**Background**

A heavy engineering works moves press tools, castings and finished machines between halls that share no crane. It needs a trackless battery transfer cart: a low, flat platform that a crane loads from above and one operator walks beside, steering it with the works' 433 MHz radio handset. The maker builds industrial vehicles. It has machining, cutting, forming, welding, painting and electrical assembly, and suppliers of castings, forgings, mouldings, gears, springs, heat treatment and circuit boards.

**Goals**

- Carry 22 t, spread over the deck or standing on four feet of 200 x 200 mm at least 1 m apart. The load's centre lies on the centreline, at the middle or up to 400 mm ahead of it.
- Travel at 15 m/min or more on the level, and start fully loaded on a 2% slope. Traction power is 6 kW.
- Turn on the spot with full load.
- Drive for 3 hours on a charge.
- If power fails under load, be freed by hand and towed clear without unloading.

**Constraints**

- Volume: 60 a year.
- Deck at least 4.0 x 1.8 m, and no higher than 750 mm.
- Overall no more than 5.0 x 2.3 m, to pass the hall doors.
- Empty mass 3.5 t. The works lifts the empty cart with a 5 t crane and a spreader beam wider than the deck.
- Concrete floors, dusty, with up to 10 mm of height difference between wheel tracks. Ground clearance at least 50 mm.
- Charging from the works' 48 V, 60 A chargers, indoors, with ventilation to EN 62485.
- Emergency stops to ISO 13850 on the cart, besides the one on the handset.
- Fuses and controls within reach while the cart is loaded.

The designer's answer:

**1. What the wheels must carry and push**

The payload is 216 kN. I estimate the empty cart at 4.0 t, so 26 t, or 255 kN, rolls.

- Push: 5.1 kN for rolling at 0.02, 5.1 kN for the 2% slope, and 4.1 kN to reach full speed in 2 s. Together 14 kN.
- Wheelbase: 3100 mm, with the drive axle 1500 behind the middle and the casters 1600 ahead.
- Caster, load 400 ahead: 22 t x 1900/3100 / 2 + 0.9 t of cart = 7.6 t, or 75 kN.
- Drive wheel, load in the middle: 22 t x 1600/3100 / 2 + 1.1 t = 6.8 t, or 67 kN.

**2. Turning 26 t on the spot**

Two rear wheels are driven separately and two front casters are steered under power. Free casters would be simpler, but they lose. Twisting a loaded 110 mm tread at rest, at friction 0.8, takes 0.8 x 75 kN x 110/4 mm = 1650 N m. With 100 mm of trail, two free casters would need 33 kN of push. The drives give 27 kN at peak.

So each wheel stands right under its swivel, without trail, and a worm slewing drive turns it. A 1 kW servo gives 3.2 N m x 25 x 0.95 x 61 x 0.4 = 1850 N m, which I rate at 1800. The worm locks itself, so steering needs no brake. A 220 mm tread would halve the tyre's load per millimetre of width but double the twist to 3300 N m, so I keep 110 mm and a hard 75 Shore D tyre rated at 8 t.

For a turn on the spot the casters first go to 78 and 102 degrees. They clear the skirts by 53 mm.

**3. An uneven floor**

On four rigid points, a 10 mm step could take most of the load off one caster, since the tread yields only about 2 mm at 8 t. Both casters therefore hang on a welded S355 rocking beam with a lengthwise pivot. The cart stands on three points, and the casters share their load. Stops allow 0.94 degrees each way, 21 mm between the casters.

Two 80 mm journals run in graphite-plugged bronze bushes. Each carries 73 kN, or 73 000 / (80 x 55) = 17 MPa.

**4. Drive units**

- Each 3 kW, 1500 rpm motor works through a 100:1 reducer: 19 N m x 100 x 0.92 = 1750 N m. On 400 mm wheels, two give 17.5 kN at 18.8 m/min.
- An overhung wheel 280 mm wide would load its shaft with at least 67 kN x 140 mm = 9.4 kN m. Spherical bearings on both sides, 219 mm apart, cut that to 67 x 219/4 = 3.7 kN m.
- The torque arm is 362 mm long, so its rubber bush takes 2700 / 0.362 = 7.5 kN of its 12 kN at peak.
- The 20 N m brakes hold 2 x 20 x 100 / 0.2 = 20 kN. The slope asks 5.1 kN.
- Each unit is built on the bench and bolted under the frame with eight M16 screws and two dowels.

**5. Deck height, battery and frame**

Two stacks set the height. The cells stand from 104 to 504 above the floor, with their links, a 100 mm rib and the deck above them. At the front stand the wheel, slewing drive, rocking beam and its swing. Both end at 650.

- The 14 mm S235 deck is the frame's top flange. A battery hatch would cut it, so the deck is whole and the trays go in from below.
- Two box beams, 200 wide, stand 1000 apart. They are 376 deep along the battery and rise to 200 over the drives. With 600 mm of deck counted, the deep part is about four times as stiff as a straight 200 mm beam.
- Six 160 mm channels and two 100 mm S355 ribs tie the beams. Between the box beams, the crosswise supports leave at most 417 mm of free deck.
- A 200 x 100 x 8 box beam in S355 stands on each side of the rocking beam and holds its pivot.
- Twenty-four 2 V cells of 330 Ah stand in two trays. Using 80%, 264 Ah over 3 h allows a mean of 88 A. Level travel takes 1.6 kW at the tyres, about 45 A with losses.
- Gas leaves under the deck through the left beam, the skirt and 24 holes of 22.5 mm in the left rail: 95 cm2, against the 88 that EN 62485 asks.

**6. Reaching controls under a load**

Nothing is serviced through the deck. The cabinet opens at the rear; the isolator, key and charge socket sit in the left skirt. Power leads of 35 mm2 run in a tray between the gearmotors and through a sleeve in the left beam. Steering leads end on the rocking beam, not on the fork, so turning casters twist no cable.

Five stop buttons stand 600 above the floor: two on the left, one on the right and one at each end. Two contactors in series cut all four motors, and the brakes drop.

For a dead cart, two latching knobs in the left skirt release the brakes by Bowden cable. A ratchet on each worm's hand shaft sets the casters at 1650 / 61 / 0.4 = 68 N m.

**7. Making 60 a year**

- Plates, skirts, webs: laser cut, some bent. No stamping dies are needed, and tabs and holes cost no tooling.
- Rails, cross members, lifting blocks and the axle, steering and front beams: sawn from stock sections, and drilled where needed.
- Wheel cores: sand cast steel with drafted recesses, then turned.
- Drive shafts: turned from tempered 42CrMo4, with milled keyways.
- Caster pads and fork crowns: faced and drilled after welding, because slewing drives need flat seats.
- Cabinet and panel: folded or flat sheet, powder coated.
- Bought: tyres, bearings, gearmotors, slewing drives, servos, cells and controls.

**8. Order of assembly**

1. Butt weld the deck upside down and build beams, lifting blocks, members and outriggers on it.
2. Add skirts, pads, rails and towing eye; tap the drive pads from a jig, and the lifting blocks through the deck; blast and paint.
3. Stack the drive units on the bench and bolt them under their pads.
4. Weld and mill the rocking beam, add the slewing drives and pivot blocks, and bolt it up. Fit hand shafts, forks and wheels.
5. Fit stop buttons, cabinet, panel and release knobs, and lay in the ready-made leads.
6. Raise the filled trays on a lift table and plug them in last.
7. Check brakes and stop circuit, then apply the proof load.

For service the cabinet lid comes off from behind. Battery work needs the cart on stands.

**9. Check against the brief**

- 22 t, spread or on feet: to be tested. I estimate peaks of 185 MPa in the deck (S235) and 245 MPa in the ribs (S355). The drive tyres' rating for 6.8 t must still come from their maker.
- Load centre 400 ahead: not shown. 7.6 t on tyres rated 8 t is a thin reserve on an estimated mass: bumpers and hard braking draw on it, and beyond 500 mm it is gone. The caster load with both, under the buyer's tallest load, must be worked out before release; over 8 t calls for stronger tyres.
- Speed: met, 18.8 m/min against 15.
- Start on 2%: met, 17.5 kN against 14 kN.
- Traction power: met, 2 x 3 kW.
- Turning on the spot: to be tested. I estimate 16 kN m needed; the peak gives 2 x 13.5 kN x 0.77 m = 21 kN m.
- 3 hours: met on the level, at about 45 A of the 88 A allowed. Frequent slopes and turns are to be tested.
- Freed by hand: met for brakes and steering. Towed clear: met, with a 25 mm thick eye at the front for a rigid bar. It has to pull 5.1 + 5.1 kN and the gearmotors' drag. The 6 mm front rail alone would twist, so the eye runs back to the front beam's pivot pad. Even 25 kN would put only 25 000 / (54 x 25) = 19 MPa on it.
- Deck: met, 4400 x 2000 at 650; the brief asks 4000 x 1800 and at most 750.
- Overall: met without bumpers, 4503 x 2056 over towing eye and buttons, within 5000 x 2300.
- Empty mass 3.5 t: missed, about 4.0 t. Thinner plate would cost strength: will the buyer take 4.0 t and the bumpers' mass on top? The 5 t crane leaves 1.0 t for bumpers and spreader beam together: cart and beam must be weighed before the first lift. It hangs on four M24 swivel eyes, rated 4 t and to be supplied with the cart (not in the model yet), which screw through the deck into blocks in the box beams and come off before loading. They take slings from upright to 45 degrees. On lugs under the side rails, steep slings would press the shackles against the rail, and a shackle bent there can drop the cart. One eye may have to carry half the cart, 20 kN, or 28 kN at 45 degrees: 2.9 t, and 28 000 / (260 x 5) = 22 MPa in its block's welds.
- Floor: met. Where both axles stand 10 mm out in opposite ways, the beam tilts 0.37 + 0.44 = 0.81 degrees. A gap of 8 mm at the stops would allow only 0.58, so it is 13 mm (13/795 is 0.94 degrees). The hand shafts' holes are 60 wide, since the shafts would touch the edge of a 50 mm hole, and at full tilt 6 mm stay free above the beam's ends and the steering motors.
- Dust: not shown. Wheel bearings have lip seals, the cabinet a gasket, and the servos are IP65; for traction motors, brakes and encoders a rating must be agreed with the suppliers before release.
- Clearance: met, 65 mm under the inner drive cheeks, against 50.
- Charging and ventilation: met, with a 48 V, 60 A socket and 95 cm2 against 88.
- Handset: a 433 MHz receiver is fitted; the buyer must say which handset it has to match.
- Emergency stops: met, with buttons on all four sides. With none at the front and on the right, the operator there would rely on the handset. Bumpers: missed. Each end needs a pressure-sensitive one that still gives way by the whole stopping distance once it has switched, and leaves the stop buttons, towing eye, hand shafts and cabinet lid in reach. That costs mass and length; the 5.0 m limit leaves 300 mm at each end, of which the towing eye takes 70 in front, and whether that is enough must be checked.
- Fuses and controls under load: met for the cabinet and the panel; missed for the two 250 A battery fuses, which sit on the cells and need a tray lowered. Further out they would leave live leads unguarded: will the buyer let them stay?

One more point is open, from standing on three points. With the load 400 ahead, a load centre about 370 mm off the centreline takes all load off one drive wheel and brings the rocking beam onto its stops. How far off centre may loads land? Deck marks for their centre aren't in the model yet.

**10. To do next**

1. Work out both bumpers and the caster load with them, and draw bumpers, swivel eyes and deck marks into the model that follows, which lacks them; they hold up its release.
2. Get the buyer's answers on mass, fuses, handset, and the loads' height and offset, and the suppliers' ratings for drive tyres and dust; release waits for them too.
3. Run the tests left open above on the first cart, before the series is built.

design.py (build123d, millimetres) builds the pieces and their assembly, and ends with product, the parts list, where each made piece names the folder of its shop programs. Its other words: bodies: what moves as one, the first standing still; joins: how the copies of a body hold; joints: a tree, each at 0 in the pose drawn; holds_by: the pair that keeps a setting, or hand, or load; stops: copies that meet at the end of a range; couples: gears, screws, belts and cables; rolls: how it runs on the floor; cables: drawn only; order: each copy with the way it comes from, and how far; show: about six seconds of the product at work; along: threaded on before the wire is fixed; carries: the load of its use; yearly: how many are made in a year; spec: the ratings, loads, sizes and flows of such a product; drives: what moves each axis; tools: tool points with their payload; unit: two parts of one bought reducer or screw. Part 1 of 4:

FILE: design.py
"""Trackless transfer cart: 22 t on two driven wheels and two power-steered casters under a rocking beam. The front is -y, the cart's left is +x."""
import math

from build123d import *


SIDES, HAND = (1, -1), {1: "left", -1: "right"}
ENDS = (-1, 1)  # front, rear
WAYS = (1, -1)  # outward, inward
BASE = (Align.CENTER, Align.CENTER, Align.MIN)
TOP = (Align.CENTER, Align.CENTER, Align.MAX)
CLEARANCE = {3: 3.4, 4: 4.5, 5: 5.5, 6: 6.6, 8: 9, 10: 11, 12: 13.5, 16: 17.5, 20: 22}  # ISO 273
PITCH = {3: 0.5, 4: 0.7, 5: 0.8, 6: 1, 8: 1.25, 10: 1.5, 12: 1.75, 16: 2, 20: 2.5}


def circle_of(diameter, count, start=0):
    """Evenly spaced points on a bolt circle."""
    turns = [math.radians(start + 360 * k / count) for k in range(count)]
    return [(diameter / 2 * math.cos(a), diameter / 2 * math.sin(a)) for a in turns]


def grid_of(xs, ys):
    return [(x, y) for x in xs for y in ys]


def both(size):
    return (-size, size)


# ---- Deck, rails and skirts
LENGTH, WIDTH, HEIGHT = 4400, 2000, 650
DECK_T, DECK_R, STRIP_W = 14, 40, 500
END_Y, UNDER_Z = LENGTH / 2, HEIGHT - DECK_T
RAIL_H, RAIL_W, RAIL_T = 200, 70, 6
RAIL_X, RAIL_Z = WIDTH / 2 - 5, UNDER_Z - RAIL_H
SKIRT_T = 6
SKIRT_X = RAIL_X - RAIL_W  # outer face
INSIDE_X, INSIDE_Y = SKIRT_X - SKIRT_T, END_Y - SKIRT_T
CORNER_R, CORNER_RETURN = 30, 45  # inside radius; how far the corner runs down the side
END_SKIRT_Z, CUTOUT_H, CUTOUT_LOW, CUTOUT_HIGH = 240, 80, 1400, 1200
SKIRT_EDGE = [(-1800, 105), (-1300, 105), (-1200, 208), (1170, 208), (1310, 80), (1840, 80)]  # beyond its ends the skirt flares out to the corners
GUARD_X, GUARD_W, GUARD_Y, GUARD_Z = 630, 210, -1855, 125  # the plate ahead of each caster
GUARD_STAY = (100, 200, 160)  # forward, down the guard, up the beam
TOW_EYE = (80, 70, 26)  # width, how far it stands ahead of the front rail, hole
REFLECTOR, REFLECTOR_X, REFLECTOR_Z = (150, 44, 4), 815, 545
SEAM_X = STRIP_W - WIDTH / 2

# ---- Axles
DRIVE_Y, DRIVE_D, DRIVE_W, DRIVE_X = 1500, 400, 280, 770
SWIVEL_X, SWIVEL_Y, CASTER_D, CASTER_W = 650, -1600, 420, 110  # the wheel stands right under its swivel and turns 53 clear of the skirt
DRIVE_Z, CASTER_Z = DRIVE_D / 2, CASTER_D / 2

# ---- Box beams and what ties them together; the deck is whole, and spans 420 at most
BEAM_X, BEAM_W, BEAM_Z = -SEAM_X, 200, 260  # inner face, width, underside
WEB_T, FLANGE_T, FLANGE_R = 6, 10, 15
BEAM_OUT, BEAM_GAP = BEAM_X + BEAM_W, BEAM_W - 2 * WEB_T
RIB_YS = (-1040, -700, -110, 480, 1000)  # diaphragms and outriggers
LIFT_BLOCK, LIFT_THREAD, LIFT_RIBS = (60, 60, 40), 24, (1, 4)  # tapped through the deck for swivel eyes; each block stands against one of these diaphragms
LIFT_X, LIFT_YS = BEAM_X + BEAM_W / 2, [RIB_YS[k] + (WEB_T + LIFT_BLOCK[1]) / 2 for k in LIFT_RIBS]
MEMBER_H, MEMBER_W, MEMBER_T = 160, 63, 6
DECK_RIB = (100, MEMBER_W, MEMBER_T)  # a shallower channel over each battery tray
RAIL_MIDDLE = UNDER_Z - RAIL_H / 2
AXLE_BEAM, STEERING_BEAM = (150, RAIL_H, MEMBER_T), (100, RAIL_H, 8)  # box sections: width, height, wall
ROCKER_ROOM = 205  # from the swivels' line to the steering beam behind and the front beam ahead
RIB_T, SNIPE, RIB_HOLE, OUTRIGGER_Z = 10, 20, 130, 300
DRIVE_PAD_L, DRIVE_PAD_T, DRIVE_RIB = 560, 15, 70  # the ribs count from the axle
DRIVE_SEAT_Z = RAIL_Z + DRIVE_PAD_T
DRIVE_PAD_YS = [DRIVE_Y + y for y in both(DRIVE_PAD_L / 2)]
BEAM_NOSE, BEAM_END, COPE_GAP = SWIVEL_Y + ROCKER_ROOM, END_Y - RAIL_W, 1
# The belly flange rises at both ends and runs on level, to butt on the drive pad; a diaphragm stands at each of its bends
ARCH_RIB_YS, KINK_OFF = (BEAM_NOSE + WEB_T / 2, BEAM_NOSE + STEERING_BEAM[0] - WEB_T / 2, 1170), 11
BELLY_YS, ARCH_YS = (RIB_YS[0] - SNIPE, RIB_YS[-1] + SNIPE), (ARCH_RIB_YS[1] + KINK_OFF, ARCH_RIB_YS[2] - KINK_OFF)
BELLY = [(BEAM_NOSE, RAIL_Z), (ARCH_YS[0], RAIL_Z), *[(y, BEAM_Z) for y in BELLY_YS], (ARCH_YS[1], RAIL_Z), (DRIVE_PAD_YS[0], RAIL_Z)]
MEMBER_YS = (*RIB_YS[:4], 960, 1850)
DUCT, DUCT_AT, DUCT_PROUD, DUCT_PLAY = (200, 100, 6), (795, 540), 5, 0.2  # a sleeve through each beam, for the leads to panel, stop buttons and steering
SKIRT_WINDOW, SKIRT_WINDOW_Z = (120, 140, 30), 550  # hidden behind the rail, between the outriggers: length less than their pitch, height, corner
DOOR_GAP = 1460  # the rear skirt leaves this open for the cabinet
END_SKIRT_LINE = [(-RAIL_X, CORNER_RETURN), (-RAIL_X, 0), (RAIL_X, 0), (RAIL_X, CORNER_RETURN)]
CORNER_LINE = [(-RAIL_W - SKIRT_T, 0), (0, 0), (0, CORNER_RETURN)]
REAR_SKIRT_LINE = [(DOOR_GAP / 2 - RAIL_X, 0), *CORNER_LINE[1:]]

# ---- The cells' gas leaves just under the deck: through the left beam, the skirt's windows and a row of holes in the left rail; 95 cm2, where EN 62485 asks 88
VENT, VENT_YS, VENT_Z = (70, 3), (-540, -250, 40, 330), 590  # one tube from each bay over the cells
RAIL_VENT_YS = range(-680, 471, 50)

# ---- Drive unit, built on the bench and bolted under its pad; places along the axle count outward from the middle of the wheel
CHEEK_T, OUTER_CHEEK_L, OUTER_CHEEK_Z, NOSE_D, NOSE_PROUD = 25, 320, 75, 100, 40
CHEEK_GAP, BRIDGE_Z = 3, RAIL_Z - CHEEK_T  # the unit stands this far clear of skirt and rail
CHEEK_TOOLING, TOOLING_D = grid_of(both(120), (BRIDGE_Z - DRIVE_Z + 10,)), 7  # under the rail; they hold the cheek for boring
INNER_CHEEK_X, INNER_CHEEK_Z, INNER_CHEEK_L, INNER_CHEEK_FOOT, TAB_W, TAB_PLAY = 525, 65, 500, 260, 100, 0.3
BRIDGE_BOLTS, DOWELS = grid_of((575, 660, 770, 880), both(258)), grid_of((715,), both(258))  # M16; from the cart's middle and the axle
DOWEL, DOWEL_PROUD, DOWEL_HOLE = (16, 30), 12, 16.2
CHEEK_TIE, TIE_Y, TIE_BOLT, TIE_TAP = (360, 35, 120), 223, 35, 30  # two bars under the bridge, to whose ends the inner cheek is screwed
TIE_Z = BRIDGE_Z - CHEEK_TIE[2] / 2
CHEEK_BOLTS = grid_of(both(TIE_Y), [TIE_Z - DRIVE_Z + z for z in both(TIE_BOLT)])
CORE_D, CORE_FIT, RIM_BORE, HUB_D, HUB_L, CORE_WEB = 290, 0.4, 258, 150, 140, 40
TYRE_PILOT_D, DRIVE_PILOT, CASTER_PILOT = CORE_D - 0.5, 25, 15  # a land that starts the tyre square
WHEEL_SEAT, WHEEL_FIT, JOURNAL, JOURNAL_FIT = 90, 0.05, 80, 0.02  # 90 H7/p6 and 80 m6
BEARING_D, BEARING_W, BEARING_AT = 140, 33, 93  # spherical roller bearing 22216
BEARING_END, BEARING_FLOAT = BEARING_AT + BEARING_W, 1  # each side; 8 t on a wheel draws the cheeks together by 0.9 of the 2
BEARING_PLAY, HOUSING_SHIM = 0.04, 2  # G7 seats; the shim is picked from 0.5 to 4 on the bench to leave the float, whatever welding has done
SLEEVE_D, SLEEVE_STEP, SLEEVE_BOSS = 150, 4, 96
HUB_SEAL, SHAFT_SEAL = (SLEEVE_D, 180, 15), (75, 100, 10)  # DIN 3760; the hub seals' lips face the wheel, to keep grit out and let spent grease pass
SLEEVE_LEAD_IN = (7, 7)  # DIN 3760, for a seal that goes on lip first: off the diameter, and long
HOUSING_D, HOUSING_MOUTH, HOUSING_RELIEF, PILOT_FIT = 198, 70, 120, 0.2
OUTER_FLANGE_D, OUTER_FLANGE_T, OUTER_TAP_DEPTH = 246, 18, 15
INNER_FLANGE_D, INNER_FLANGE_T, INNER_BORE = 262, 20, 84
OUTER_BOLTS, INNER_BOLTS = circle_of(220, 8, 22.5), circle_of(232, 6)  # M12 and M16
OUTER_FACE, INNER_FACE = INSIDE_X - DRIVE_X, DRIVE_X - INNER_CHEEK_X
NOSE_END = OUTER_FACE + CHEEK_T + NOSE_PROUD
NIPPLE_POCKET, NIPPLE_SUNK, NIPPLE_PITCH = 24, 16, 1  # M10 x 1 grease nipple, DIN 71412
DRIVE_NUT, CIRCLIP = (JOURNAL, 105, 15, 2), (76.5, 2.5, 2.65)  # KM16; DIN 471 groove, ring, groove width
WHEEL_KEY, REDUCER_KEY = (25, 14, 110, 9), (18, 11, 180, 7)  # DIN 6885: width, height, length, depth in the shaft; 90 MPa on the reducer's hub at rated torque and 140 at peak
SLIDE_FIT, RELIEF_W, KEY_GAP, KEY_FIT = 0.03, 4, 0.4, 0.04

# ---- Gearmotor and torque arm
REDUCER_X, REDUCER_W, HOLLOW_L, HOLLOW_BORE, HOLLOW_D = 345, 230, 240, 60, 85
REDUCER_BOX, REDUCER_WALL = (-230, 132, -132, 205), 14  # front, rear, bottom, top from the axle
INPUT_RISE, INPUT_FACE, RATIO = 26, 280, 100
MOTOR_FLANGE, MOTOR_FLANGE_T, MOTOR_SPIGOT, MOTOR_BOLTS = 250, 14, 180, circle_of(215, 4, 45)  # IEC 60072 FF215
MOTOR_D, MOTOR_L, MOTOR_SHAFT, MOTOR_TAIL, ROTOR_D = 170, 300, 28, 24, 110
TERMINAL_BOX, TERMINAL_AT, TERMINAL_RISE, TERMINAL_GAP = (110, 70, 110), 200, 115, 20
BRAKE_D, BRAKE_L, BRAKE_BOLTS, BRAKE_LEAD = 150, 55, circle_of(132, 3, 30), 35
YOKE, YOKE_Z, YOKE_PIN = (158, 170, 16), -14, 8  # the hand release: a yoke on two pins, with a stem to one side
LEVER_R, LEVER_SWING, FERRULE_L = 150, 10, 25  # 90 N at the stem frees the disc
ENCODER_D, ENCODER_L, ENCODER_BORE, ENCODER_BOLTS, ENCODER_LEAD = 58, 36, 12, circle_of(72, 2), 22
ENCODER_COLLAR = 11
ARM_T, ARM_R, ARM_HOLE, ARM_EYE, ARM_EYE_R, ARM_BOLTS = 20, 110, 120, (330, 150), 50, circle_of(178, 8, 22.5)
BUSH, BUSH_CORE, BUSH_FIT = (20, 60, 80), 36, 0.08  # on the arm of 362 its rubber bears 1.8 MPa at rated torque and 2.8 at peak
POST_D, POST_SPIGOT, POST_PROUD, POST_TAP, POST_LAND = 50, 40, 20, 34, 50
ARM_X = REDUCER_X + REDUCER_W / 2
POST_L = INNER_CHEEK_X - ARM_X - ARM_T / 2 - BUSH[2] / 2
SHAFT_SHOULDER = REDUCER_X + HOLLOW_L / 2 - DRIVE_X
SHAFT_START, SHAFT_END, SHAFT_TAP = SHAFT_SHOULDER - 200, BEARING_END + 7, 32
END_WASHER_D, END_WASHER_T = 78, 8

# ---- Caster
CROWN_Z, CROWN_T, CROWN_D, CROWN_BOLTS = 428, 20, 310, circle_of(270, 8, 22.5)
CROWN_RIM, CROWN_SPIGOT, CROWN_STOCK = 314, 5, 2  # face, spigot and holes are cut once the legs are welded on
LEG_T, LEG_X, LEG_R, LEG_TOP = 20, 62, 55, 200
WHEEL_TAPER, AXLE_HOLE = (50, 90, 24.75), 50.3  # 32210; the legs are bored singly and welded on a dummy axle
WHEEL_SEAL, AXLE_NUT = (65, WHEEL_TAPER[1], 10), (45, 65, 10, 1.5)  # DIN 3760 and KM9
CUP_FIT = 0.06  # P7 seats for the outer rings
CASTER_HUB_D, CASTER_WEB, CASTER_THROAT, CONE_FACE = 140, 30, 78, 44
AXLE_HEAD_D, AXLE_HEAD_T, AXLE_FLAT = 65, 10, 27
SHIM = (WHEEL_TAPER[0], 62, 1)  # DIN 988, chosen to take up the welded fork's width
FORK_X = LEG_X + LEG_T
AXLE_END = FORK_X + AXLE_NUT[2] + 4
KEEPER, KEEPER_BOLTS = (72, 26, 8), [(x, AXLE_FLAT + 13.2) for x in both(22)]

# ---- Steering: a worm slewing drive over each caster; its heights count from the face that takes the fork
RING_Z = CROWN_Z + CROWN_T
SLEW_D, SLEW_H, SLEW_RACE, SLEW_SEAT = 345, 95, 218, 18
SLEW_PILOT, SLEW_PLAY, SLEW_BOLTS, RING_TAP = 120, 0.4, circle_of(175, 8), 30
WORM_AT, WORM_D, WORM_HALF, WORM_RATIO, WORM_SOCKET = (186, 47), 60, 175, 61, 52  # outboard of the swivel, and up
WORM_X, WORM_Z = SWIVEL_X + WORM_AT[0], RING_Z + WORM_AT[1]
SERVO_D, SERVO_L, SERVO_SHAFT, SERVO_SPIGOT = 90, 330, 25, 60
SERVO_FLANGE, SERVO_BOLTS = (92, 92, 10), grid_of(both(38), both(38))
HAND_SHAFT_L, HAND_HEX, HAND_HEX_L, HAND_SHAFT_HOLE = 220, 27, 30, 60  # for a ratchet, from under the front skirt: six degrees a turn, 70 N m under full load
HAND_KEY, HAND_KEY_AT = (8, 7, 32, 4), 22  # DIN 6885

# ---- Rocking beam: it carries both casters on a lengthwise pivot, so that they share the load on an uneven floor
CASTER_PAD_Z, CASTER_PAD, CASTER_PAD_OFF = RING_Z + SLEW_H, (330, 360, 25), -5  # its middle counts outward from the swivel
SEAT_W, SEAT_STOCK, SEAT_PILOT = 320, 3, 6  # seat, pilot and threads are cut after welding, both pads in one set-up
ROCKER_T, ROCKER_TOP, ROCKER_END = 8, 617, 760
ROCKER_EDGE = [(80, 250), (ROCKER_END, 520)]  # the webs' lower edge runs on unbroken, before and behind the slewing drives
ROCKER_GAP, CASTER_SEAT_Z, PAD_HEEL = CASTER_PAD[1], CASTER_PAD_Z - SEAT_STOCK + CASTER_PAD[2], SWIVEL_X + CASTER_PAD_OFF - CASTER_PAD[0] / 2
KEEL_HALF = [(ROCKER_EDGE[0][0], BEAM_Z), *[(x, CASTER_PAD_Z + SEAT_STOCK) for x in (PAD_HEEL - 50, PAD_HEEL)]]  # it closes the box, and butts on the pads
KEEL, KEEL_R = [(-x, z) for x, z in KEEL_HALF[::-1]] + KEEL_HALF, 15
ROCKER_RIB_XS = (PAD_HEEL + SNIPE, ROCKER_END - ROCKER_T)
PIVOT_D, PIVOT_JOURNAL, PIVOT_PLAY, PIVOT_FLOAT, PIVOT_BUSH_FIT = 90, 80, 0.1, 0.5, 0.08
PIVOT_BUSH, PIVOT_BLOCK, PIVOT_PAD = (PIVOT_JOURNAL, 90, 100, 5), (170, 120, 55), (240, STEERING_BEAM[0], 25)  # ISO 4379: bore, outside, flange, its thickness; 14 MPa under 22 t
PIVOT_Z, PIVOT_Y, PIVOT_BOLT = RAIL_Z - PIVOT_PAD[2] - PIVOT_BLOCK[1] / 2, ROCKER_ROOM + PIVOT_BLOCK[2] / 2, 65
STOP_BAR_X, STOP_BAR_T, ROCK_GAP = 780, 15, 13  # the pads meet these bars when one caster stands 21 higher than the other
ROCK = round(math.degrees(math.atan(ROCK_GAP / (STOP_BAR_X + STOP_BAR_T))), 2)

# ---- Battery; each tray is filled on the bench, and goes in from below with the cart on stands
CELL, CELL_COLUMNS, CELL_GAP, POLE_X, POLE_D, POLE_H, POLE_TAP = (138, 181, 400), 6, 20, 40, 20, 26, 18
TRAY_YS, TRAY_Z, TRAY_T, TRAY_LIP = (160, -405), 100, 4, 56
CELL_PLAY, PACKER_T, PACKER_H = 6, 8, 140  # room all round for the cells' tolerance and bulge, taken up by foam
HANGER_W, HANGER_T, HANGER_Z, HANGER_YS = 60, 16, 270, (-640, 400)
HANGER_X = BEAM_X - HANGER_W / 2
CELL_BLOCK = (CELL_COLUMNS * CELL[0], 2 * CELL[1] + CELL_GAP)
TRAY = (*[size + 2 * (CELL_PLAY + TRAY_T) for size in CELL_BLOCK], HANGER_Z - TRAY_Z)
TRAY_BOLTS, TIE_X, TIE_L, HOLD_DOWN = grid_of(both(460), both(150)), 300, 400, (810, 50, 6)
ROW_SPACER, ROD_TAP, ROD_DEPTH = (HOLD_DOWN[0], CELL_GAP, 40), 24, 20  # the tie rods screw into it, so the tray stands on a flat floor
CELL_Z = TRAY_Z + TRAY_T
CELL_TOP = CELL_Z + CELL[2]
LINK_Z, POLE_FUSE = CELL_TOP + 16, (24, 24, 20)
CONNECTOR, CONNECTOR_MATED, CONNECTOR_POLES, CONNECTOR_BOLTS = (80, 55, 25), 134, 25, grid_of((28,), both(14.3))  # SB175, from its cable end
CONNECTOR_X, CONNECTOR_Z, CONNECTOR_PAD = -300, 190, (56, 70, 12)  # a shelf on the tray's rear wall, in reach from below
CONNECTOR_UP = CONNECTOR_PAD[2] + CONNECTOR[2] / 2
GROMMET_HOLE, GROMMET_D, GROMMET_BORE, GROMMET_LIP = 25, 32, 15, 3

LANES = {"plus": (250, 586), "minus": (-100, 586)}  # x and z of the battery leads in the cross members
STEERING_LANE, LINK_LANE = (745, 550), (455, 320)  # x and z of the steering leads in the outriggers, and of the link between the trays

# ---- Cabinet under the rear rail, its lid to the outside, so that fuses and controls are reached under any load; places count from its middle, as seen from behind
CABINET, CABINET_Y, CABINET_Z, CABINET_T, CABINET_LIP = (1400, 230, 180), 1965, 292, 2, 24
MOUNT_D, MOUNT_H, MOUNT_X, MOUNT_UP, CARRIER_W = 40, 30, 670, 70, 45
MOUNT_BOLTS = grid_of(both(MOUNT_X), both(MOUNT_UP))
CHASSIS, CHASSIS_NOTCH, CHASSIS_BOLTS = (1370, 200, 10), (205, 26), grid_of(both(220), both(92))  # the notch clears the glands: half its width, its lower edge
LID = (CABINET[0] + 2 * CABINET_LIP, CABINET[1] + 2 * CABINET_LIP, CABINET_T)
LID_BOLTS, CLINCH_HOLE = grid_of(range(-660, 661, 220), both(LID[1] / 2 - 9)) + grid_of(both(LID[0] / 2 - 9), (0,)), 6.4
GASKET_T, GASKET_SET = 3, 2.5  # free, and under the screwed lid
EAR_T, UNIT_H, STUD_D, STUD_H, SOCKET_D, SOCKET_H = 4, 55, 10, 30, 14, 8
CHASSIS_TOP = CABINET_T + CHASSIS[2]  # the face that carries the units; this and the next count from the cabinet's back
UNIT_TOP = CHASSIS_TOP + UNIT_H
LUGS = (UNIT_TOP + 8, UNIT_TOP + 22)  # the lower and the upper lug on a stud
# Each unit: length, width, screw holes, power studs, signal sockets
CONTROLLER = (150, 120, grid_of(both(83), both(50)), {"B+": (55, -45), "B-": (-50, -10), "M1": (-TERMINAL_GAP, 40), "M2": (TERMINAL_GAP, 40)}, {"command": (0, -28), "encoder": (55, 25)})
CONTACTOR = (100, 56, grid_of(both(58), (0,)), {"in": (-30, 0), "out": (20, 0)}, {"coil": (-5, -18)})
FUSE = (36, 84, grid_of((0,), both(50)), {"in": (0, 26), "out": (0, -26)}, {})
CONVERTER = (110, 90, grid_of(both(63), (0,)), {}, {"+": (-10, -30), "-": (-35, -30), "out": (0, 35)})
PLC = (110, 90, grid_of(both(63), (0,)), {}, {"board": (-40, 30), "radio": (40, 25), "left": (-40, -30), "right": (-15, -30), "steering": (10, -30)})
RECEIVER = (80, 110, grid_of((0,), both(63)), {}, {"outputs": (20, 20), "board": (-20, -10), "aerial": (-20, 40)})
SAFETY_RELAY = (100, 45, grid_of(both(58), (0,)), {}, {"board": (-30, -10)})
CHARGE_BLOCK = (60, 64, grid_of(both(38), (0,)), {"+": (15, 20), "-": (15, -20), "fused": (-15, 20)}, {})
PRECHARGE = (50, 28, grid_of(both(33), (0,)), {}, {"in": (15, 0), "out": (-15, 0)})
PRECHARGE_RELAY = (90, 50, grid_of(both(53), (0,)), {}, {"in": (-30, 12), "out": (-30, -12), "control": (30, 12), "coil": (30, -12)})
STEERING_BLOCK = (90, 56, grid_of(both(53), (0,)), {"+": (0, -14), "-": (30, -14)}, {"left": (-10, 14), "right": (25, 14), "bus": (-36, 16), "return": (-36, -16)})
CONTROLLER_ATS, CONTACTOR_ATS, FUSE_AT, CONVERTER_AT = ((-95, -36), (95, -36)), ((-435, -68), (-295, -68)), (-490, 35), (-585, 50)
PLC_AT, RECEIVER_AT, SAFETY_AT, BOARD_AT = (500, 48), (615, 0), (495, -66), (320, 0)
CHARGE_AT, STEERING_AT, PRECHARGE_AT, PRECHARGE_RELAY_AT = (-410, 5), (-290, 5), (-590, -20), (-580, -70)
UNITS = [*[(CONTROLLER, at) for at in CONTROLLER_ATS], *[(CONTACTOR, at) for at in CONTACTOR_ATS], (FUSE, FUSE_AT), (CONVERTER, CONVERTER_AT), (PLC, PLC_AT), (RECEIVER, RECEIVER_AT), (SAFETY_RELAY, SAFETY_AT),
         (CHARGE_BLOCK, CHARGE_AT), (PRECHARGE, PRECHARGE_AT), (PRECHARGE_RELAY, PRECHARGE_RELAY_AT), (STEERING_BLOCK, STEERING_AT)]
BOARD, BOARD_R, BOARD_BOLTS, PILLAR_H, HEADER_H = (200, 110, 1.6), 3, [*grid_of(both(95), both(50)), (0, 0)], 10, 7
PLUG_ROW = 38
BOARD_PLUGS = {**{name: (x, PLUG_ROW) for name, x in (("radio", -75), ("rear stop", -45), ("front stop", -15), ("side stop", 15), ("right brake", 60), ("left brake", 76))},
               **{name: (x, -PLUG_ROW) for name, x in (("panel", -82), ("safety", -42), ("contactor 1", -2), ("contactor 2", 22), ("plc", 50), ("supply", 89))}}
GLANDS, GLAND_PLAY = {"Power gland": (25, 15, 30), "Gland": (20, 12.4, 24)}, 0.5  # thread, bore, flats; they are split, so lugs and plugs pass the bare hole
GLAND_PITCH = 40  # two staggered rows in the cabinet's back; each lead runs straight on from its gland, along the cable tray
GLAND_ROWS = {"Power gland": (50, ("plus", "charge +", "left steering", "left M1", "left M2", "charge -", "right steering", "right M1", "minus", "right M2")),
              "Gland": (88, ("left encoder", "right encoder", "left brake", "right brake", "front stop", "panel", "side stop", "aerial"))}
INLETS = {name: (GLAND_PITCH * (k - len(GLAND_ROWS["Power gland"][1]) / 2 + 0.5 + 1.5 * row), up) for row, (up, names) in enumerate(GLAND_ROWS.values()) for k, name in enumerate(names)}
ROOF_GLAND = (275, 100)  # for the rear stop button
CABLE_TRAY, CABLE_TRAY_LIP, CABLE_TRAY_END = (400, 80, 1270), 20, 1850  # width, height, length; it hangs under the axle beam, between the gearmotors, and runs on past the sleeves
CABLE_TRAY_LINE = [(s * (CABLE_TRAY[0] / 2 + out), z) for s in ENDS for out, z in ((CABLE_TRAY_LIP, CABLE_TRAY[1] - CABINET_T), (0, CABLE_TRAY[1] - CABINET_T), (0, 0))[::-s]]
LANE_Z, POWER_Z, SIGNAL_Z = 365, 510, 575  # the leads' height in the tray, and in the sleeve
SIGNAL_YS = {"aerial": 712, "panel": 752, "front stop": 815, "side stop": 853}

# ---- Panel in the left skirt; places count from its middle
PANEL_Y, PANEL_Z, PANEL_BOX, PANEL_LIP, PANEL_T, WINDOW_GAP = 750, 315, (440, 140, 120), 28, 3, 3
PANEL = (PANEL_BOX[0] + 2 * PANEL_LIP, PANEL_BOX[1] + 2 * PANEL_LIP, PANEL_T)
BOX_X, PANEL_X = SKIRT_X + CABINET_T - PANEL_BOX[2], SKIRT_X + CABINET_T + GASKET_SET
PANEL_BOLTS = grid_of((-195, -65, 65, 195), both(PANEL[1] / 2 - 11)) + grid_of(both(PANEL[0] / 2 - 11), (0,))
ISOLATOR_AT, ISOLATOR = (0, -15), (88, 66, 55, 35, 22)  # flange, body, depth; screws and studs from its middle
SOCKET_AT, SOCKET = (100, -15), (76, 56, 55, 30, 20)
DEVICE_STUD, DROP_X = 25, 862  # the leads drop through the box's roof, square onto the studs
JUNCTION_AT, JUNCTION, JUNCTION_BOLTS = (-130, 0), (34, 84, 30), grid_of((0,), both(30))
PILOT_D, PILOT_L, PILOT_HOLE = 22, 45, 22.5  # IEC 60947-5-1 panel devices
PILOTS = {"Battery meter": (180, 0), "Key switch": (-85, -36), "Reset button": (-85, 36), "Aerial": (-180, 0)}
POWER_DROPS = [at[0] + y for device, at in ((ISOLATOR, ISOLATOR_AT), (SOCKET, SOCKET_AT)) for y in both(device[4])]
SIGNAL_DROPS = {"aerial": PILOTS["Aerial"][0], "panel": JUNCTION_AT[0]}
BOX_END_GLAND = (-40, 40)  # for the release knobs' switches: up from the box's middle, out from its back

# ---- Brake release: a latching pull knob for each brake in the left skirt, on a Bowden cable
RELEASE_YS, RELEASE_Z, RELEASE_L, RELEASE_ROD = (470, 390), 240, 90, 10
BOWDEN_R = 100  # the conduit's tightest bend
CLIP, CLIP_TAB, CLIP_OFF = (6, 11, 12), 1.6, 13  # P-clip DIN 3016: bore, outside, width; its tab; from its eye to its screw
CLIP_XS, CLIP_Y, CLIP_SEAT_Z = (-70, 170), 600, RAIL_Z - CABLE_TRAY[1]  # two hold the right brake's cable under the cable tray
CLIP_BOLTS = grid_of(CLIP_XS, (CLIP_Y + CLIP_OFF,))
RELEASE_TRAVEL = round(LEVER_R * math.radians(LEVER_SWING))

# ---- Stop stations: a stop button, and a sounder beacon well clear of the palm, in the left and the rear rail
STOP_Z, BEACON_OFF, HAND_HOLE = 600, 160, (220, 80)  # ISO 13850; the hand hole is in the skirt behind the front station
SIDE_STATIONS = [(-2090, -2090 + BEACON_OFF), (SIGNAL_YS["side stop"], SIGNAL_YS["side stop"] - BEACON_OFF)]
REAR_STATION = (-ROOF_GLAND[0], BEACON_OFF - ROOF_GLAND[0])
FRONT_STOP_X, RIGHT_STOP_Y = ROOF_GLAND[0], 834  # two more stop buttons, without beacons, in the front and the right rail


def shifted(points, by):
    return [(x + by[0], y + by[1]) for x, y in points]


PILLAR_TAPS = shifted(BOARD_BOLTS, BOARD_AT)
UNIT_TAPS = [p for unit, at in UNITS for p in shifted(unit[2], at)]
DEVICE_BOLTS = [p for unit, at in ((ISOLATOR, ISOLATOR_AT), (SOCKET, SOCKET_AT)) for p in shifted(grid_of(both(unit[3]), both(unit[3])), at)]


# ---- Sketches that several pieces share
def outline(points, plane=Plane.XY):
    """A closed outline; a third number rounds that corner."""
    with BuildSketch(plane) as sketch:
        with BuildLine():
            Polyline([p[:2] for p in points], close=True)
        make_face()
        for x, y, radius in (p for p in points if len(p) == 3):
            fillet(sketch.vertices().sort_by_distance((x, y, 0))[0], radius)
    return sketch.sketch


def half_section(points):
    """Half the section of a round piece, from (diameter, z); a third number chamfers that corner."""
    corners = []
    for before, here, after in zip(points[-1:] + points[:-1], points, points[1:] + points[:1]):
        corner = Vector(here[0] / 2, here[1])
        if len(here) == 3:
            corners += [corner + (Vector(p[0] / 2, p[1]) - corner).normalized() * here[2] for p in (before, after)]
        else:
            corners.append(corner)
    return outline([(c.X, c.Y) for c in corners], Plane.XZ)


def bent_section(line, thickness, radius, plane=Plane.XY):
    """The section of a bent plate that lies to the left of line, with one inside radius at every bend."""
    points = [Vector(*p) for p in line]
    ways = [(b - a).normalized() for a, b in zip(points, points[1:])]
    near, far = [], []
    for point, a, b in zip(points, ways[:1] + ways, ways + ways[-1:]):
        other = point + Vector(-a.Y - b.Y, a.X + b.X) * (thickness / (1 + a.dot(b)))
        turn = a.cross(b).Z
        radii = [(), ()] if abs(turn) < 1e-9 else [(radius + thickness,), (radius,)][:: 1 if turn > 0 else -1]
        near.append((point.X, point.Y, *radii[0]))
        far.append((other.X, other.Y, *radii[1]))
    return outline(near + far[::-1], plane)


def channel_section(width, depth, wall):
    """A channel about the x axis with its back on z = 0."""
    y = width / 2
    return outline([(-y, 0), (y, 0), (y, depth), (y - wall, depth), (y - wall, wall), (wall - y, wall), (wall - y, depth), (-y, depth)], Plane.YZ)


def box_section(width, height, wall):
    """A box section about the x axis."""
    with BuildSketch(Plane.YZ) as sketch:
        RectangleRounded(width, height, 2 * wall)
        RectangleRounded(width - 2 * wall, height - 2 * wall, wall, mode=Mode.SUBTRACT)
    return sketch.sketch


def rib_outline(width, inner_z, outer_z):
    """A rib under the deck, with its upper corners sniped to clear the welds."""
    return outline([(0, inner_z), (width, outer_z), (width, UNDER_Z - SNIPE), (width - SNIPE, UNDER_Z), (SNIPE, UNDER_Z), (0, UNDER_Z - SNIPE)])


def web_outline():
    """A beam's web, from the steering beam to the rear rail, into which it is coped; it arches over the drive wheel."""
    low, high = RAIL_Z + RAIL_T + COPE_GAP, UNDER_Z - RAIL_T - COPE_GAP
    cope = [(BEAM_END, low), (END_Y - RAIL_T, low), (END_Y - RAIL_T, high), (BEAM_END, high), (BEAM_END, UNDER_Z)]
    belly = [BELLY[0], *[(y, z, FLANGE_R + FLANGE_T * (z == BEAM_Z)) for y, z in BELLY[1:-1]]]
    return outline([*belly, (DRIVE_PAD_YS[0], RAIL_Z), *[(y, DRIVE_SEAT_Z) for y in DRIVE_PAD_YS], (DRIVE_PAD_YS[1], RAIL_Z), (BEAM_END, RAIL_Z), *cope, (BEAM_NOSE, UNDER_Z)])


def skirt_outline():
    front, rear = (DRIVE_Y + y for y in both(OUTER_CHEEK_L / 2 + CHEEK_GAP))
    first, last = SKIRT_EDGE[0], SKIRT_EDGE[-1]
    return outline([(-INSIDE_Y, RAIL_Z), (first[0], RAIL_Z), *SKIRT_EDGE[:-1], (front, last[1]), (front, RAIL_Z), (rear, RAIL_Z), (rear, last[1]), last, (last[0], RAIL_Z), (INSIDE_Y, RAIL_Z), (INSIDE_Y, UNDER_Z), (-INSIDE_Y, UNDER_Z)])


def eye_outline(circles, corners=()):
    """The taut outline round circles (x, y, radius) and corners, given counter-clockwise."""
    nodes = [(Vector(x, y), r) for x, y, r in circles] + [(Vector(x, y), 0) for x, y in corners]
    touches = []
    for (a, ra), (b, rb) in zip(nodes, nodes[1:] + nodes[:1]):
        way, lean = (b - a).normalized(), (ra - rb) / (b - a).length
        out = way * lean + Vector(way.Y, -way.X) * math.sqrt(1 - lean**2)
        touches.append((a + out * ra, b + out * rb, (b + out * rb - a - out * ra).normalized()))
    with BuildSketch() as sketch:
        with BuildLine():
            for (start, end, way), (next_start, _, _) in zip(touches, touches[1:] + touches[:1]):
                Line(start, end)
                if (next_start - end).length > 1e-6:
                    TangentArc(end, next_start, tangent=way)
        make_face()
    return sketch.sketch


def drill(points, diameter, z=0, depth=None, way=1):
    """Holes along z at the points: through, or from z to a depth."""
    with Locations(*[(x, y, z) for x, y in points]):
        Cylinder(diameter / 2, depth or 2000, align=(Align.CENTER, Align.CENTER, Align.CENTER) if depth is None else BASE if way > 0 else TOP, mode=Mode.SUBTRACT)


# ---- Frame
def make_deck_plate():
    """From the seam to the left edge."""
    width = WIDTH - STRIP_W
    with BuildPart() as part:
        extrude(outline([(0, -END_Y), (width, -END_Y, DECK_R), (width, END_Y, DECK_R), (0, END_Y)]), DECK_T, dir=(0, 0, 1))
        drill(grid_of((LIFT_X - SEAM_X,), LIFT_YS), LIFT_THREAD)
    return part.part


def make_deck_strip():
    with BuildPart() as part:
        extrude(outline([(-STRIP_W, -END_Y, DECK_R), (0, -END_Y), (0, END_Y), (-STRIP_W, END_Y, DECK_R)]), DECK_T, dir=(0, 0, 1))
        drill(grid_of((-LIFT_X - SEAM_X,), LIFT_YS), LIFT_THREAD)
    return part.part


def make_beam_web():
    with BuildPart() as part:
        extrude(web_outline(), WEB_T, dir=(0, 0, 1))
        with BuildSketch():
            with Locations(DUCT_AT):
                RectangleRounded(DUCT[0] + DUCT_PLAY, DUCT[1] + DUCT_PLAY, 2 * DUCT[2])
        extrude(amount=WEB_T, mode=Mode.SUBTRACT)
    return part.part


def make_vented_web():
    """The left beam's webs."""
    with BuildPart() as part:
        add(make_beam_web())
        drill(grid_of(VENT_YS, (VENT_Z,)), VENT[0] + DUCT_PLAY)
    return part.part


def make_vent_tube():
    with BuildPart() as part:
        with BuildSketch(Plane.YZ):
            Circle(VENT[0] / 2)
            Circle(VENT[0] / 2 - VENT[1], mode=Mode.SUBTRACT)
        extrude(amount=BEAM_W / 2 + DUCT_PROUD, both=True)
    return part.part


def make_cable_sleeve():
    with BuildPart() as part:
        extrude(box_section(*DUCT), BEAM_W / 2 + DUCT_PROUD, both=True)
    return part.part


def bent_strip(line, thickness, radius, width):
    with BuildPart() as part:
        extrude(bent_section(line, thickness, radius), width, dir=(0, 0, 1))
    return part.part


def make_belly_flange():
    return bent_strip(BELLY, FLANGE_T, FLANGE_R, BEAM_GAP)


def make_rear_flange():
    with BuildPart() as part:
        Box(BEAM_GAP, BEAM_END - DRIVE_PAD_YS[1], FLANGE_T, align=(Align.CENTER, Align.MIN, Align.MIN))
    return part.part


def rib(width, inner_z, outer_z, thickness, hole=0):
    with BuildPart() as part:
        extrude(rib_outline(width, inner_z, outer_z), thickness, dir=(0, 0, 1))
        if hole:
            drill([(width / 2, (UNDER_Z + outer_z) / 2)], hole)
    return part.part


def make_diaphragm():
    return rib(BEAM_GAP, BEAM_Z + FLANGE_T, BEAM_Z + FLANGE_T, WEB_T, RIB_HOLE)


def make_axle_diaphragm():
    return rib(BEAM_GAP, DRIVE_SEAT_Z, DRIVE_SEAT_Z, WEB_T)


def make_arch_diaphragm():
    return rib(BEAM_GAP, RAIL_Z + FLANGE_T, RAIL_Z + FLANGE_T, WEB_T)


def make_outrigger():
    with BuildPart() as part:
        add(rib(INSIDE_X - BEAM_OUT, BEAM_Z + FLANGE_T, OUTRIGGER_Z, WEB_T, RIB_HOLE))
        drill([(STEERING_LANE[0] - BEAM_OUT, STEERING_LANE[1])], GROMMET_HOLE)
    return part.part


def make_caster_outrigger():
    """It passes over the steering motor, and carries the rear end of the stop bar."""
    return rib(INSIDE_X - BEAM_OUT, CASTER_SEAT_Z - RIB_T / 2, CASTER_SEAT_Z - RIB_T / 2, RIB_T)


def make_drive_outrigger():
    return rib(INSIDE_X - BEAM_OUT, DRIVE_SEAT_Z, DRIVE_SEAT_Z, RIB_T)


def channel(section, half, holes=(), diameter=0):
    """A length of channel, with holes in its back."""
    with BuildPart() as part:
        extrude(channel_section(*section), half, both=True)
        if holes:
            drill(holes, diameter)
    return part.part


MEMBER, RAIL = (MEMBER_H, MEMBER_W, MEMBER_T), (RAIL_H, RAIL_W, RAIL_T)
MEMBER_HOLES, DECK_RIB_HOLES = ([(x, UNDER_Z - section[0] / 2 - z) for x, z in LANES.values()] for section in (MEMBER, DECK_RIB))
DECK_RIB_YS = [y - (DECK_RIB[1] - MEMBER_T) / 2 for y in TRAY_YS]
LEFT_RAIL_HOLES, REAR_RAIL_HOLES = (grid_of(places, (STOP_Z - RAIL_MIDDLE,)) for places in ([-y for station in (*SIDE_STATIONS, RAIL_VENT_YS) for y in station], REAR_STATION))
FRONT_BEAM_HOLES = grid_of(both(WORM_X), (WORM_Z - RAIL_MIDDLE,))


def make_cross_member():
    return channel(MEMBER, BEAM_X, MEMBER_HOLES, GROMMET_HOLE)


def make_deck_rib():
    return channel(DECK_RIB, BEAM_X, DECK_RIB_HOLES, GROMMET_HOLE)


def vented_beam(section):
    with BuildPart() as part:
        extrude(box_section(*section), BEAM_X, both=True)
        drill([(BEAM_X / 2, 0)], CLEARANCE[10], depth=section[1], way=-1)
    return part.part


def make_axle_beam():
    return vented_beam(AXLE_BEAM)


def make_steering_beam():
    return vented_beam(STEERING_BEAM)


def make_front_beam():
    """From skirt to skirt; the steering's hand shafts pass through it."""
    with BuildPart() as part:
        extrude(box_section(*STEERING_BEAM), INSIDE_X, both=True)
        with Locations(*[(x, 0, z) for x, z in FRONT_BEAM_HOLES]):
            Cylinder(HAND_SHAFT_HOLE / 2, STEERING_BEAM[0], rotation=(90, 0, 0), mode=Mode.SUBTRACT)
    return part.part


PIVOT_TAPS = grid_of(both(PIVOT_BOLT), (PIVOT_Y - ROCKER_ROOM - STEERING_BEAM[0] / 2,))


def make_pivot_pad():
    return flat_plate(PIVOT_PAD, 0, (PIVOT_TAPS, 16))


STOP_BAR = (2 * ROCKER_ROOM, UNDER_Z - CASTER_SEAT_Z - ROCK_GAP, STOP_BAR_T)


def make_stop_bar():
    return flat_plate(STOP_BAR, 0)


def make_side_rail():
    return channel(RAIL, END_Y - CORNER_RETURN, [(RIGHT_STOP_Y, STOP_Z - RAIL_MIDDLE)], PILOT_HOLE)


def make_left_side_rail():
    return channel(RAIL, END_Y - CORNER_RETURN, LEFT_RAIL_HOLES, PILOT_HOLE)


def make_end_rail():
    return channel(RAIL, INSIDE_X, [(FRONT_STOP_X, RAIL_MIDDLE - STOP_Z)], PILOT_HOLE)


def make_rear_end_rail():
    return channel(RAIL, INSIDE_X, REAR_RAIL_HOLES, PILOT_HOLE)


def make_corner_strip():
    return bent_strip(CORNER_LINE, SKIRT_T, CORNER_R, RAIL_H)


def make_rear_skirt():
    """One each side of the cabinet; the left one lies turned over."""
    return bent_strip(REAR_SKIRT_LINE, SKIRT_T, CORNER_R, RAIL_Z - END_SKIRT_Z)


def make_end_skirt():
    with BuildPart() as part:
        extrude(bent_section(END_SKIRT_LINE, SKIRT_T, CORNER_R), RAIL_Z - END_SKIRT_Z, dir=(0, 0, 1))
        with BuildSketch(Plane.XZ):
            Polygon((-CUTOUT_LOW / 2, 0), (CUTOUT_LOW / 2, 0), (CUTOUT_HIGH / 2, CUTOUT_H), (-CUTOUT_HIGH / 2, CUTOUT_H), align=None)
        extrude(amount=SKIRT_T, both=True, mode=Mode.SUBTRACT)
        with Locations((0, 0, RAIL_Z - END_SKIRT_Z)):  # notch for the towing eye
            Box(TOW_EYE[0] + 2 * WINDOW_GAP, 4 * SKIRT_T, 2 * (PIVOT_PAD[2] + WINDOW_GAP), mode=Mode.SUBTRACT)
    return part.part


def make_right_skirt():
    less, height, corner = SKIRT_WINDOW
    with BuildPart() as part:
        extrude(skirt_outline(), SKIRT_T, dir=(0, 0, 1))
        with BuildSketch():
            for front, rear in zip(RIB_YS, RIB_YS[1:]):
                with Locations(((front + rear) / 2, SKIRT_WINDOW_Z)):
                    RectangleRounded(rear - front - less, height, corner)
        extrude(amount=SKIRT_T, mode=Mode.SUBTRACT)
    return part.part


def make_left_skirt():
    with BuildPart() as part:
        add(make_right_skirt())
        with BuildSketch():  # window for the panel, and a hand hole behind the front stop station
            with Locations((PANEL_Y, PANEL_Z)):
                RectangleRounded(PANEL_BOX[0] + 2 * WINDOW_GAP, PANEL_BOX[1] + 2 * WINDOW_GAP, WINDOW_GAP)
            with Locations((sum(SIDE_STATIONS[0]) / 2, STOP_Z - HAND_HOLE[1] / 4)):
                RectangleRounded(*HAND_HOLE, SNIPE)
        extrude(amount=SKIRT_T, mode=Mode.SUBTRACT)
        drill(shifted(PANEL_BOLTS, (PANEL_Y, PANEL_Z)), 6)
        drill(grid_of(RELEASE_YS, (RELEASE_Z,)), PILOT_HOLE)
    return part.part


def flare(y, z):
    """The plate from the side skirt's end out to the corner of the end skirt."""
    run = END_Y - CORNER_RETURN - abs(y)
    length = math.hypot(run, RAIL_W) - SKIRT_T * RAIL_W / run
    with BuildPart() as part:
        extrude(outline([(0, z), (length, END_SKIRT_Z), (length, RAIL_Z), (0, RAIL_Z)]), SKIRT_T, dir=(0, 0, 1))
    return part.part


def make_front_flare():
    return flare(*SKIRT_EDGE[0])


def make_rear_flare():
    return flare(*SKIRT_EDGE[-1])


def make_wheel_guard():
    with BuildPart() as part:
        extrude(outline([(0, GUARD_Z), (GUARD_W, GUARD_Z), (GUARD_W, RAIL_Z), (0, RAIL_Z)]), RIB_T, dir=(0, 0, 1))
    return part.part


def make_guard_stay():
    """It ties the guard to the front beam's face."""
    length, drop, rise = GUARD_STAY
    face = SWIVEL_Y - ROCKER_ROOM - STEERING_BEAM[0] - GUARD_Y + RIB_T / 2
    with BuildPart() as part:
        extrude(outline([(0, -drop), (0, -SNIPE), (face, 0), (face, rise), (face - SNIPE, rise), (-length, 0), (-SNIPE, -drop)]), RIB_T, dir=(0, 0, 1))
    return part.part


def make_lifting_block():
    """It is tapped together with the deck, for a swivel eye."""
    return flat_plate(LIFT_BLOCK, 0, ([(0, 0)], LIFT_THREAD))


def make_towing_eye():
    """For a rigid bar; it runs back under the front rail to the pivot pad, which takes the pull."""
    width, ahead, hole = TOW_EYE
    x, front, rear = width / 2, -END_Y - ahead, SWIVEL_Y - ROCKER_ROOM - STEERING_BEAM[0]
    with BuildPart() as part:
        extrude(outline([(-x, front, CORNER_R), (x, front, CORNER_R), (x, rear), (-x, rear)]), PIVOT_PAD[2], dir=(0, 0, 1))
        drill([(0, front + ahead / 2)], hole)
    return part.part


def make_drive_pad():
    with BuildPart() as part:
        with Locations((BEAM_X, 0)):
            Box(INSIDE_X - BEAM_X, DRIVE_PAD_L, DRIVE_PAD_T, align=(Align.MIN, Align.CENTER, Align.MIN))
        drill(BRIDGE_BOLTS, 16)
        drill(DOWELS, DOWEL_HOLE)
    return part.part


def make_drive_bridge():
    """The outer cheek is welded to its tongue; the inner cheek's tab lies in its notch."""
    notch, edge, tongue, end = (TAB_W + TAB_PLAY) / 2, INSIDE_X - CHEEK_GAP, OUTER_CHEEK_L / 2, DRIVE_PAD_L / 2
    half = [(INNER_CHEEK_X + CHEEK_T, notch), (INNER_CHEEK_X, notch), (INNER_CHEEK_X, end, SNIPE), (edge, end, SNIPE), (edge, tongue), (INSIDE_X, tongue)]
    with BuildPart() as part:
        extrude(outline([(x, -y, *r) for x, y, *r in half] + half[::-1]), CHEEK_T, dir=(0, 0, 1))
        drill(BRIDGE_BOLTS, CLEARANCE[16])
        drill(DOWELS, DOWEL[0])
    return part.part


def make_cheek_tie():
    with BuildPart() as part:
        Box(*CHEEK_TIE, align=(Align.MIN, Align.CENTER, Align.CENTER))
        with BuildSketch(Plane.YZ):
            with Locations(*grid_of((0,), both(TIE_BOLT))):
                Circle(8)
        extrude(amount=TIE_TAP, mode=Mode.SUBTRACT)
    return part.part


CHEEK_TOP = RAIL_Z - CHEEK_GAP - DRIVE_Z


def make_outer_cheek():
    with BuildPart() as part:
        y = OUTER_CHEEK_L / 2
        extrude(outline([(-y, OUTER_CHEEK_Z - DRIVE_Z), (y, OUTER_CHEEK_Z - DRIVE_Z), (y, CHEEK_TOP), (-y, CHEEK_TOP)]), CHEEK_T, dir=(0, 0, 1))
        drill([(0, 0)], NOSE_D)
        chamfer(part.edges().filter_by(GeomType.CIRCLE).sort_by(Axis.Z)[0], 1)
        drill(OUTER_BOLTS, 12, depth=OUTER_TAP_DEPTH)
        drill(CHEEK_TOOLING, TOOLING_D)
    return part.part

def make_inner_cheek():
    """Its shoulders bear the wheel's load under the bridge, and an ear at the rear takes the torque post; the right one lies turned over."""
    y, shoulder, foot, ear = INNER_CHEEK_L / 2, BRIDGE_Z - DRIVE_Z, INNER_CHEEK_Z - DRIVE_Z, ARM_EYE[0] + POST_LAND
    tab = [(TAB_W / 2, shoulder), (TAB_W / 2, CHEEK_TOP), (-TAB_W / 2, CHEEK_TOP), (-TAB_W / 2, shoulder)]
    with BuildPart() as part:
        extrude(outline([*grid_of(both(INNER_CHEEK_FOOT / 2), (foot,)), (ear, ARM_EYE[1] - POST_LAND, POST_LAND), (ear, shoulder, POST_LAND), *tab, (-y, shoulder), (-y, shoulder - CHEEK_TIE[2])]), CHEEK_T, dir=(0, 0, 1))
        drill([(0, 0)], HOUSING_D)
        chamfer(part.edges().filter_by(GeomType.CIRCLE).filter_by(lambda e: e.radius > POST_LAND + 1), 1)
        drill(INNER_BOLTS, 16)
        drill(CHEEK_BOLTS, CLEARANCE[16])
        drill([ARM_EYE], POST_SPIGOT + 0.5)
    return part.part


def make_housing_shim():
    with BuildPart() as part:
        with BuildSketch():
            Circle(INNER_FLANGE_D / 2)
            Circle(HOUSING_D / 2 + 0.5, mode=Mode.SUBTRACT)
        extrude(amount=HOUSING_SHIM)
        drill(INNER_BOLTS, CLEARANCE[16])
    return part.part


def make_torque_post():
    end = POST_L + CHEEK_T + POST_PROUD
    with BuildPart() as part:
        revolve(half_section([(20, 0), (POST_D, 0, 1), (POST_D, POST_L), (POST_SPIGOT, POST_L), (POST_SPIGOT, end, 1), (0, end), (0, POST_TAP), (20, POST_TAP)]), Axis.Z)
    return part.part


TRAY_TAPS = [(y + dy, HANGER_X - x) for y in TRAY_YS for x, dy in TRAY_BOLTS if x > 0]


def make_hanger_rail():
    """The right one lies turned over."""
    with BuildPart() as part:
        with Locations((HANGER_YS[0], 0)):
            Box(HANGER_YS[1] - HANGER_YS[0], HANGER_W, HANGER_T, align=(Align.MIN, Align.CENTER, Align.CENTER))
        drill(TRAY_TAPS, 12)
    return part.part


# ---- Drive wheel
def dish(hub_d, hub_z, web, rim_d, rim_z):
    """The cast recess between hub and rim, with draft and fillets; its mirror image lies on the other side."""
    draft = math.tan(math.radians(3))
    floor = web / 2
    return outline([(hub_d / 2 - draft * (rim_z - hub_z), rim_z), (hub_d / 2 + draft * (hub_z - floor), floor, 10), (rim_d / 2 - draft * (rim_z - floor), floor, 10), (rim_d / 2, rim_z)], Plane.XZ)


DRIVE_DISH = (HUB_D, HUB_L / 2, CORE_WEB, RIM_BORE - 8, DRIVE_W / 2)
CASTER_DISH = (CASTER_HUB_D, CASTER_W / 2, CASTER_WEB, RIM_BORE - 8, CASTER_W / 2)


def core_section(side, pilot):
    """side: the section from the bore out to the rim's face; the tyre is pressed on from +z."""
    face, seat = side[-1][1], CORE_D + CORE_FIT
    return half_section([*side, (TYRE_PILOT_D, face, 2), (TYRE_PILOT_D, face - pilot), (seat, face - pilot - 1), (seat, -face, 2), *[(p[0], -p[1], *p[2:]) for p in side[::-1]]])


def make_drive_core():
    rim, hub = DRIVE_W / 2, HUB_L / 2
    with BuildPart() as part:
        revolve(core_section([(WHEEL_SEAT, hub, 1), (RIM_BORE, hub), (RIM_BORE, rim, 1)], DRIVE_PILOT), Axis.Z)
        for sketch in (dish(*DRIVE_DISH), dish(*DRIVE_DISH).mirror(Plane.XY)):
            revolve(sketch, Axis.Z, mode=Mode.SUBTRACT)
        Box(WHEEL_SEAT / 2 + WHEEL_KEY[1] - WHEEL_KEY[3] + KEY_GAP, WHEEL_KEY[0], HUB_L, align=(Align.MIN, Align.CENTER, Align.CENTER), mode=Mode.SUBTRACT)
    return part.part


THREAD_START = -BEARING_END - DRIVE_NUT[2] - 3
KEYWAYS = [(WHEEL_KEY, WHEEL_SEAT, 0), (REDUCER_KEY, HOLLOW_BORE, SHAFT_SHOULDER - REDUCER_KEY[2] / 2 - 14)]


def make_drive_shaft():
    end, seat, hub, relief = HOLLOW_BORE - SLIDE_FIT, JOURNAL + JOURNAL_FIT, WHEEL_SEAT + WHEEL_FIT, -BEARING_END - 1
    with BuildPart() as part:
        revolve(half_section([(16, SHAFT_START), (end, SHAFT_START, 1), (end, SHAFT_SHOULDER), (SHAFT_SEAL[0], SHAFT_SHOULDER, 2), (SHAFT_SEAL[0], THREAD_START),
                              (JOURNAL, THREAD_START, 1.5), (JOURNAL, relief), (JOURNAL - 3, relief), (JOURNAL - 3, relief + RELIEF_W), (seat, relief + RELIEF_W),
                              (seat, -HUB_L / 2), (hub, -HUB_L / 2, 1), (hub, HUB_L / 2, 1), (seat, HUB_L / 2),
                              (seat, BEARING_END), (CIRCLIP[0], BEARING_END), (CIRCLIP[0], BEARING_END + CIRCLIP[2]), (seat, BEARING_END + CIRCLIP[2]), (seat, SHAFT_END, 1),
                              (0, SHAFT_END), (0, SHAFT_START + SHAFT_TAP), (16, SHAFT_START + SHAFT_TAP)]), Axis.Z)
        for (width, height, length, depth), diameter, at in KEYWAYS:
            with BuildSketch(Plane.YZ.offset(diameter / 2 - depth)):
                with Locations((0, at)):
                    SlotOverall(length, width - KEY_FIT, rotation=90)
            extrude(amount=height, mode=Mode.SUBTRACT)
    return part.part


def make_seal_sleeve():
    face, (less, length) = BEARING_AT - SLEEVE_STEP, SLEEVE_LEAD_IN
    with BuildPart() as part:
        revolve(half_section([(JOURNAL, HUB_L / 2, 1), (SLEEVE_D, HUB_L / 2, 0.5), (SLEEVE_D, face - length), (SLEEVE_D - less, face), (SLEEVE_BOSS, face), (SLEEVE_BOSS, BEARING_AT), (JOURNAL, BEARING_AT, 1)]), Axis.Z)
    return part.part


SEAL_AT = HOUSING_MOUTH + 1
HOUSING_BORE = [(HOUSING_RELIEF, BEARING_END + BEARING_FLOAT), (BEARING_D + BEARING_PLAY, BEARING_END + BEARING_FLOAT), (BEARING_D + BEARING_PLAY, BEARING_AT, 2), (SLEEVE_D + 10, BEARING_AT), (SLEEVE_D + 10, SEAL_AT + HUB_SEAL[2]),
                (HUB_SEAL[1], SEAL_AT + HUB_SEAL[2]), (HUB_SEAL[1], HOUSING_MOUTH, 1)]


def make_outer_housing():
    flange, nose, floor, pocket = OUTER_FACE - OUTER_FLANGE_T, NOSE_D - PILOT_FIT, SHAFT_END + 3, NOSE_END - NIPPLE_SUNK
    with BuildPart() as part:
        revolve(half_section([*HOUSING_BORE, (HOUSING_D, HOUSING_MOUTH, 1), (HOUSING_D, flange), (OUTER_FLANGE_D, flange, 1), (OUTER_FLANGE_D, OUTER_FACE, 1), (nose, OUTER_FACE), (nose, NOSE_END, 2),
                              (NIPPLE_POCKET, NOSE_END), (NIPPLE_POCKET, pocket), (10, pocket), (10, pocket - 12), (9, pocket - 12), (9, floor), (HOUSING_RELIEF, floor)]), Axis.Z)
        drill(OUTER_BOLTS, CLEARANCE[12])
    return part.part


INNER_SEAT = INNER_FACE + HOUSING_SHIM
INNER_END = INNER_SEAT + INNER_FLANGE_T
SHAFT_SEAL_AT = INNER_END + 12 - SHAFT_SEAL[2] - 1


def make_inner_housing():
    body, floor, end = HOUSING_D - PILOT_FIT, 3 - THREAD_START, INNER_END + 12
    with BuildPart() as part:
        revolve(half_section([*HOUSING_BORE, (body, HOUSING_MOUTH, 1), (body, INNER_SEAT), (INNER_FLANGE_D, INNER_SEAT, 1), (INNER_FLANGE_D, INNER_END, 1), (HOUSING_RELIEF, INNER_END), (HOUSING_RELIEF, end, 1),
                              (SHAFT_SEAL[1], end, 1), (SHAFT_SEAL[1], SHAFT_SEAL_AT), (INNER_BORE, SHAFT_SEAL_AT), (INNER_BORE, floor), (HOUSING_RELIEF, floor)]), Axis.Z)
        drill(INNER_BOLTS, CLEARANCE[16])
        with Locations(Plane((0, INNER_FLANGE_D / 2, INNER_SEAT + INNER_FLANGE_T / 2), z_dir=(0, 1, 0))):  # grease way
            Cylinder(4.5, INNER_FLANGE_D / 2, align=TOP, mode=Mode.SUBTRACT)
            Cylinder(5, 12, align=TOP, mode=Mode.SUBTRACT)
    return part.part


def make_end_washer():
    with BuildPart() as part:
        revolve(half_section([(CLEARANCE[16], 0), (END_WASHER_D, 0), (END_WASHER_D, END_WASHER_T, 1), (CLEARANCE[16], END_WASHER_T)]), Axis.Z)
    return part.part
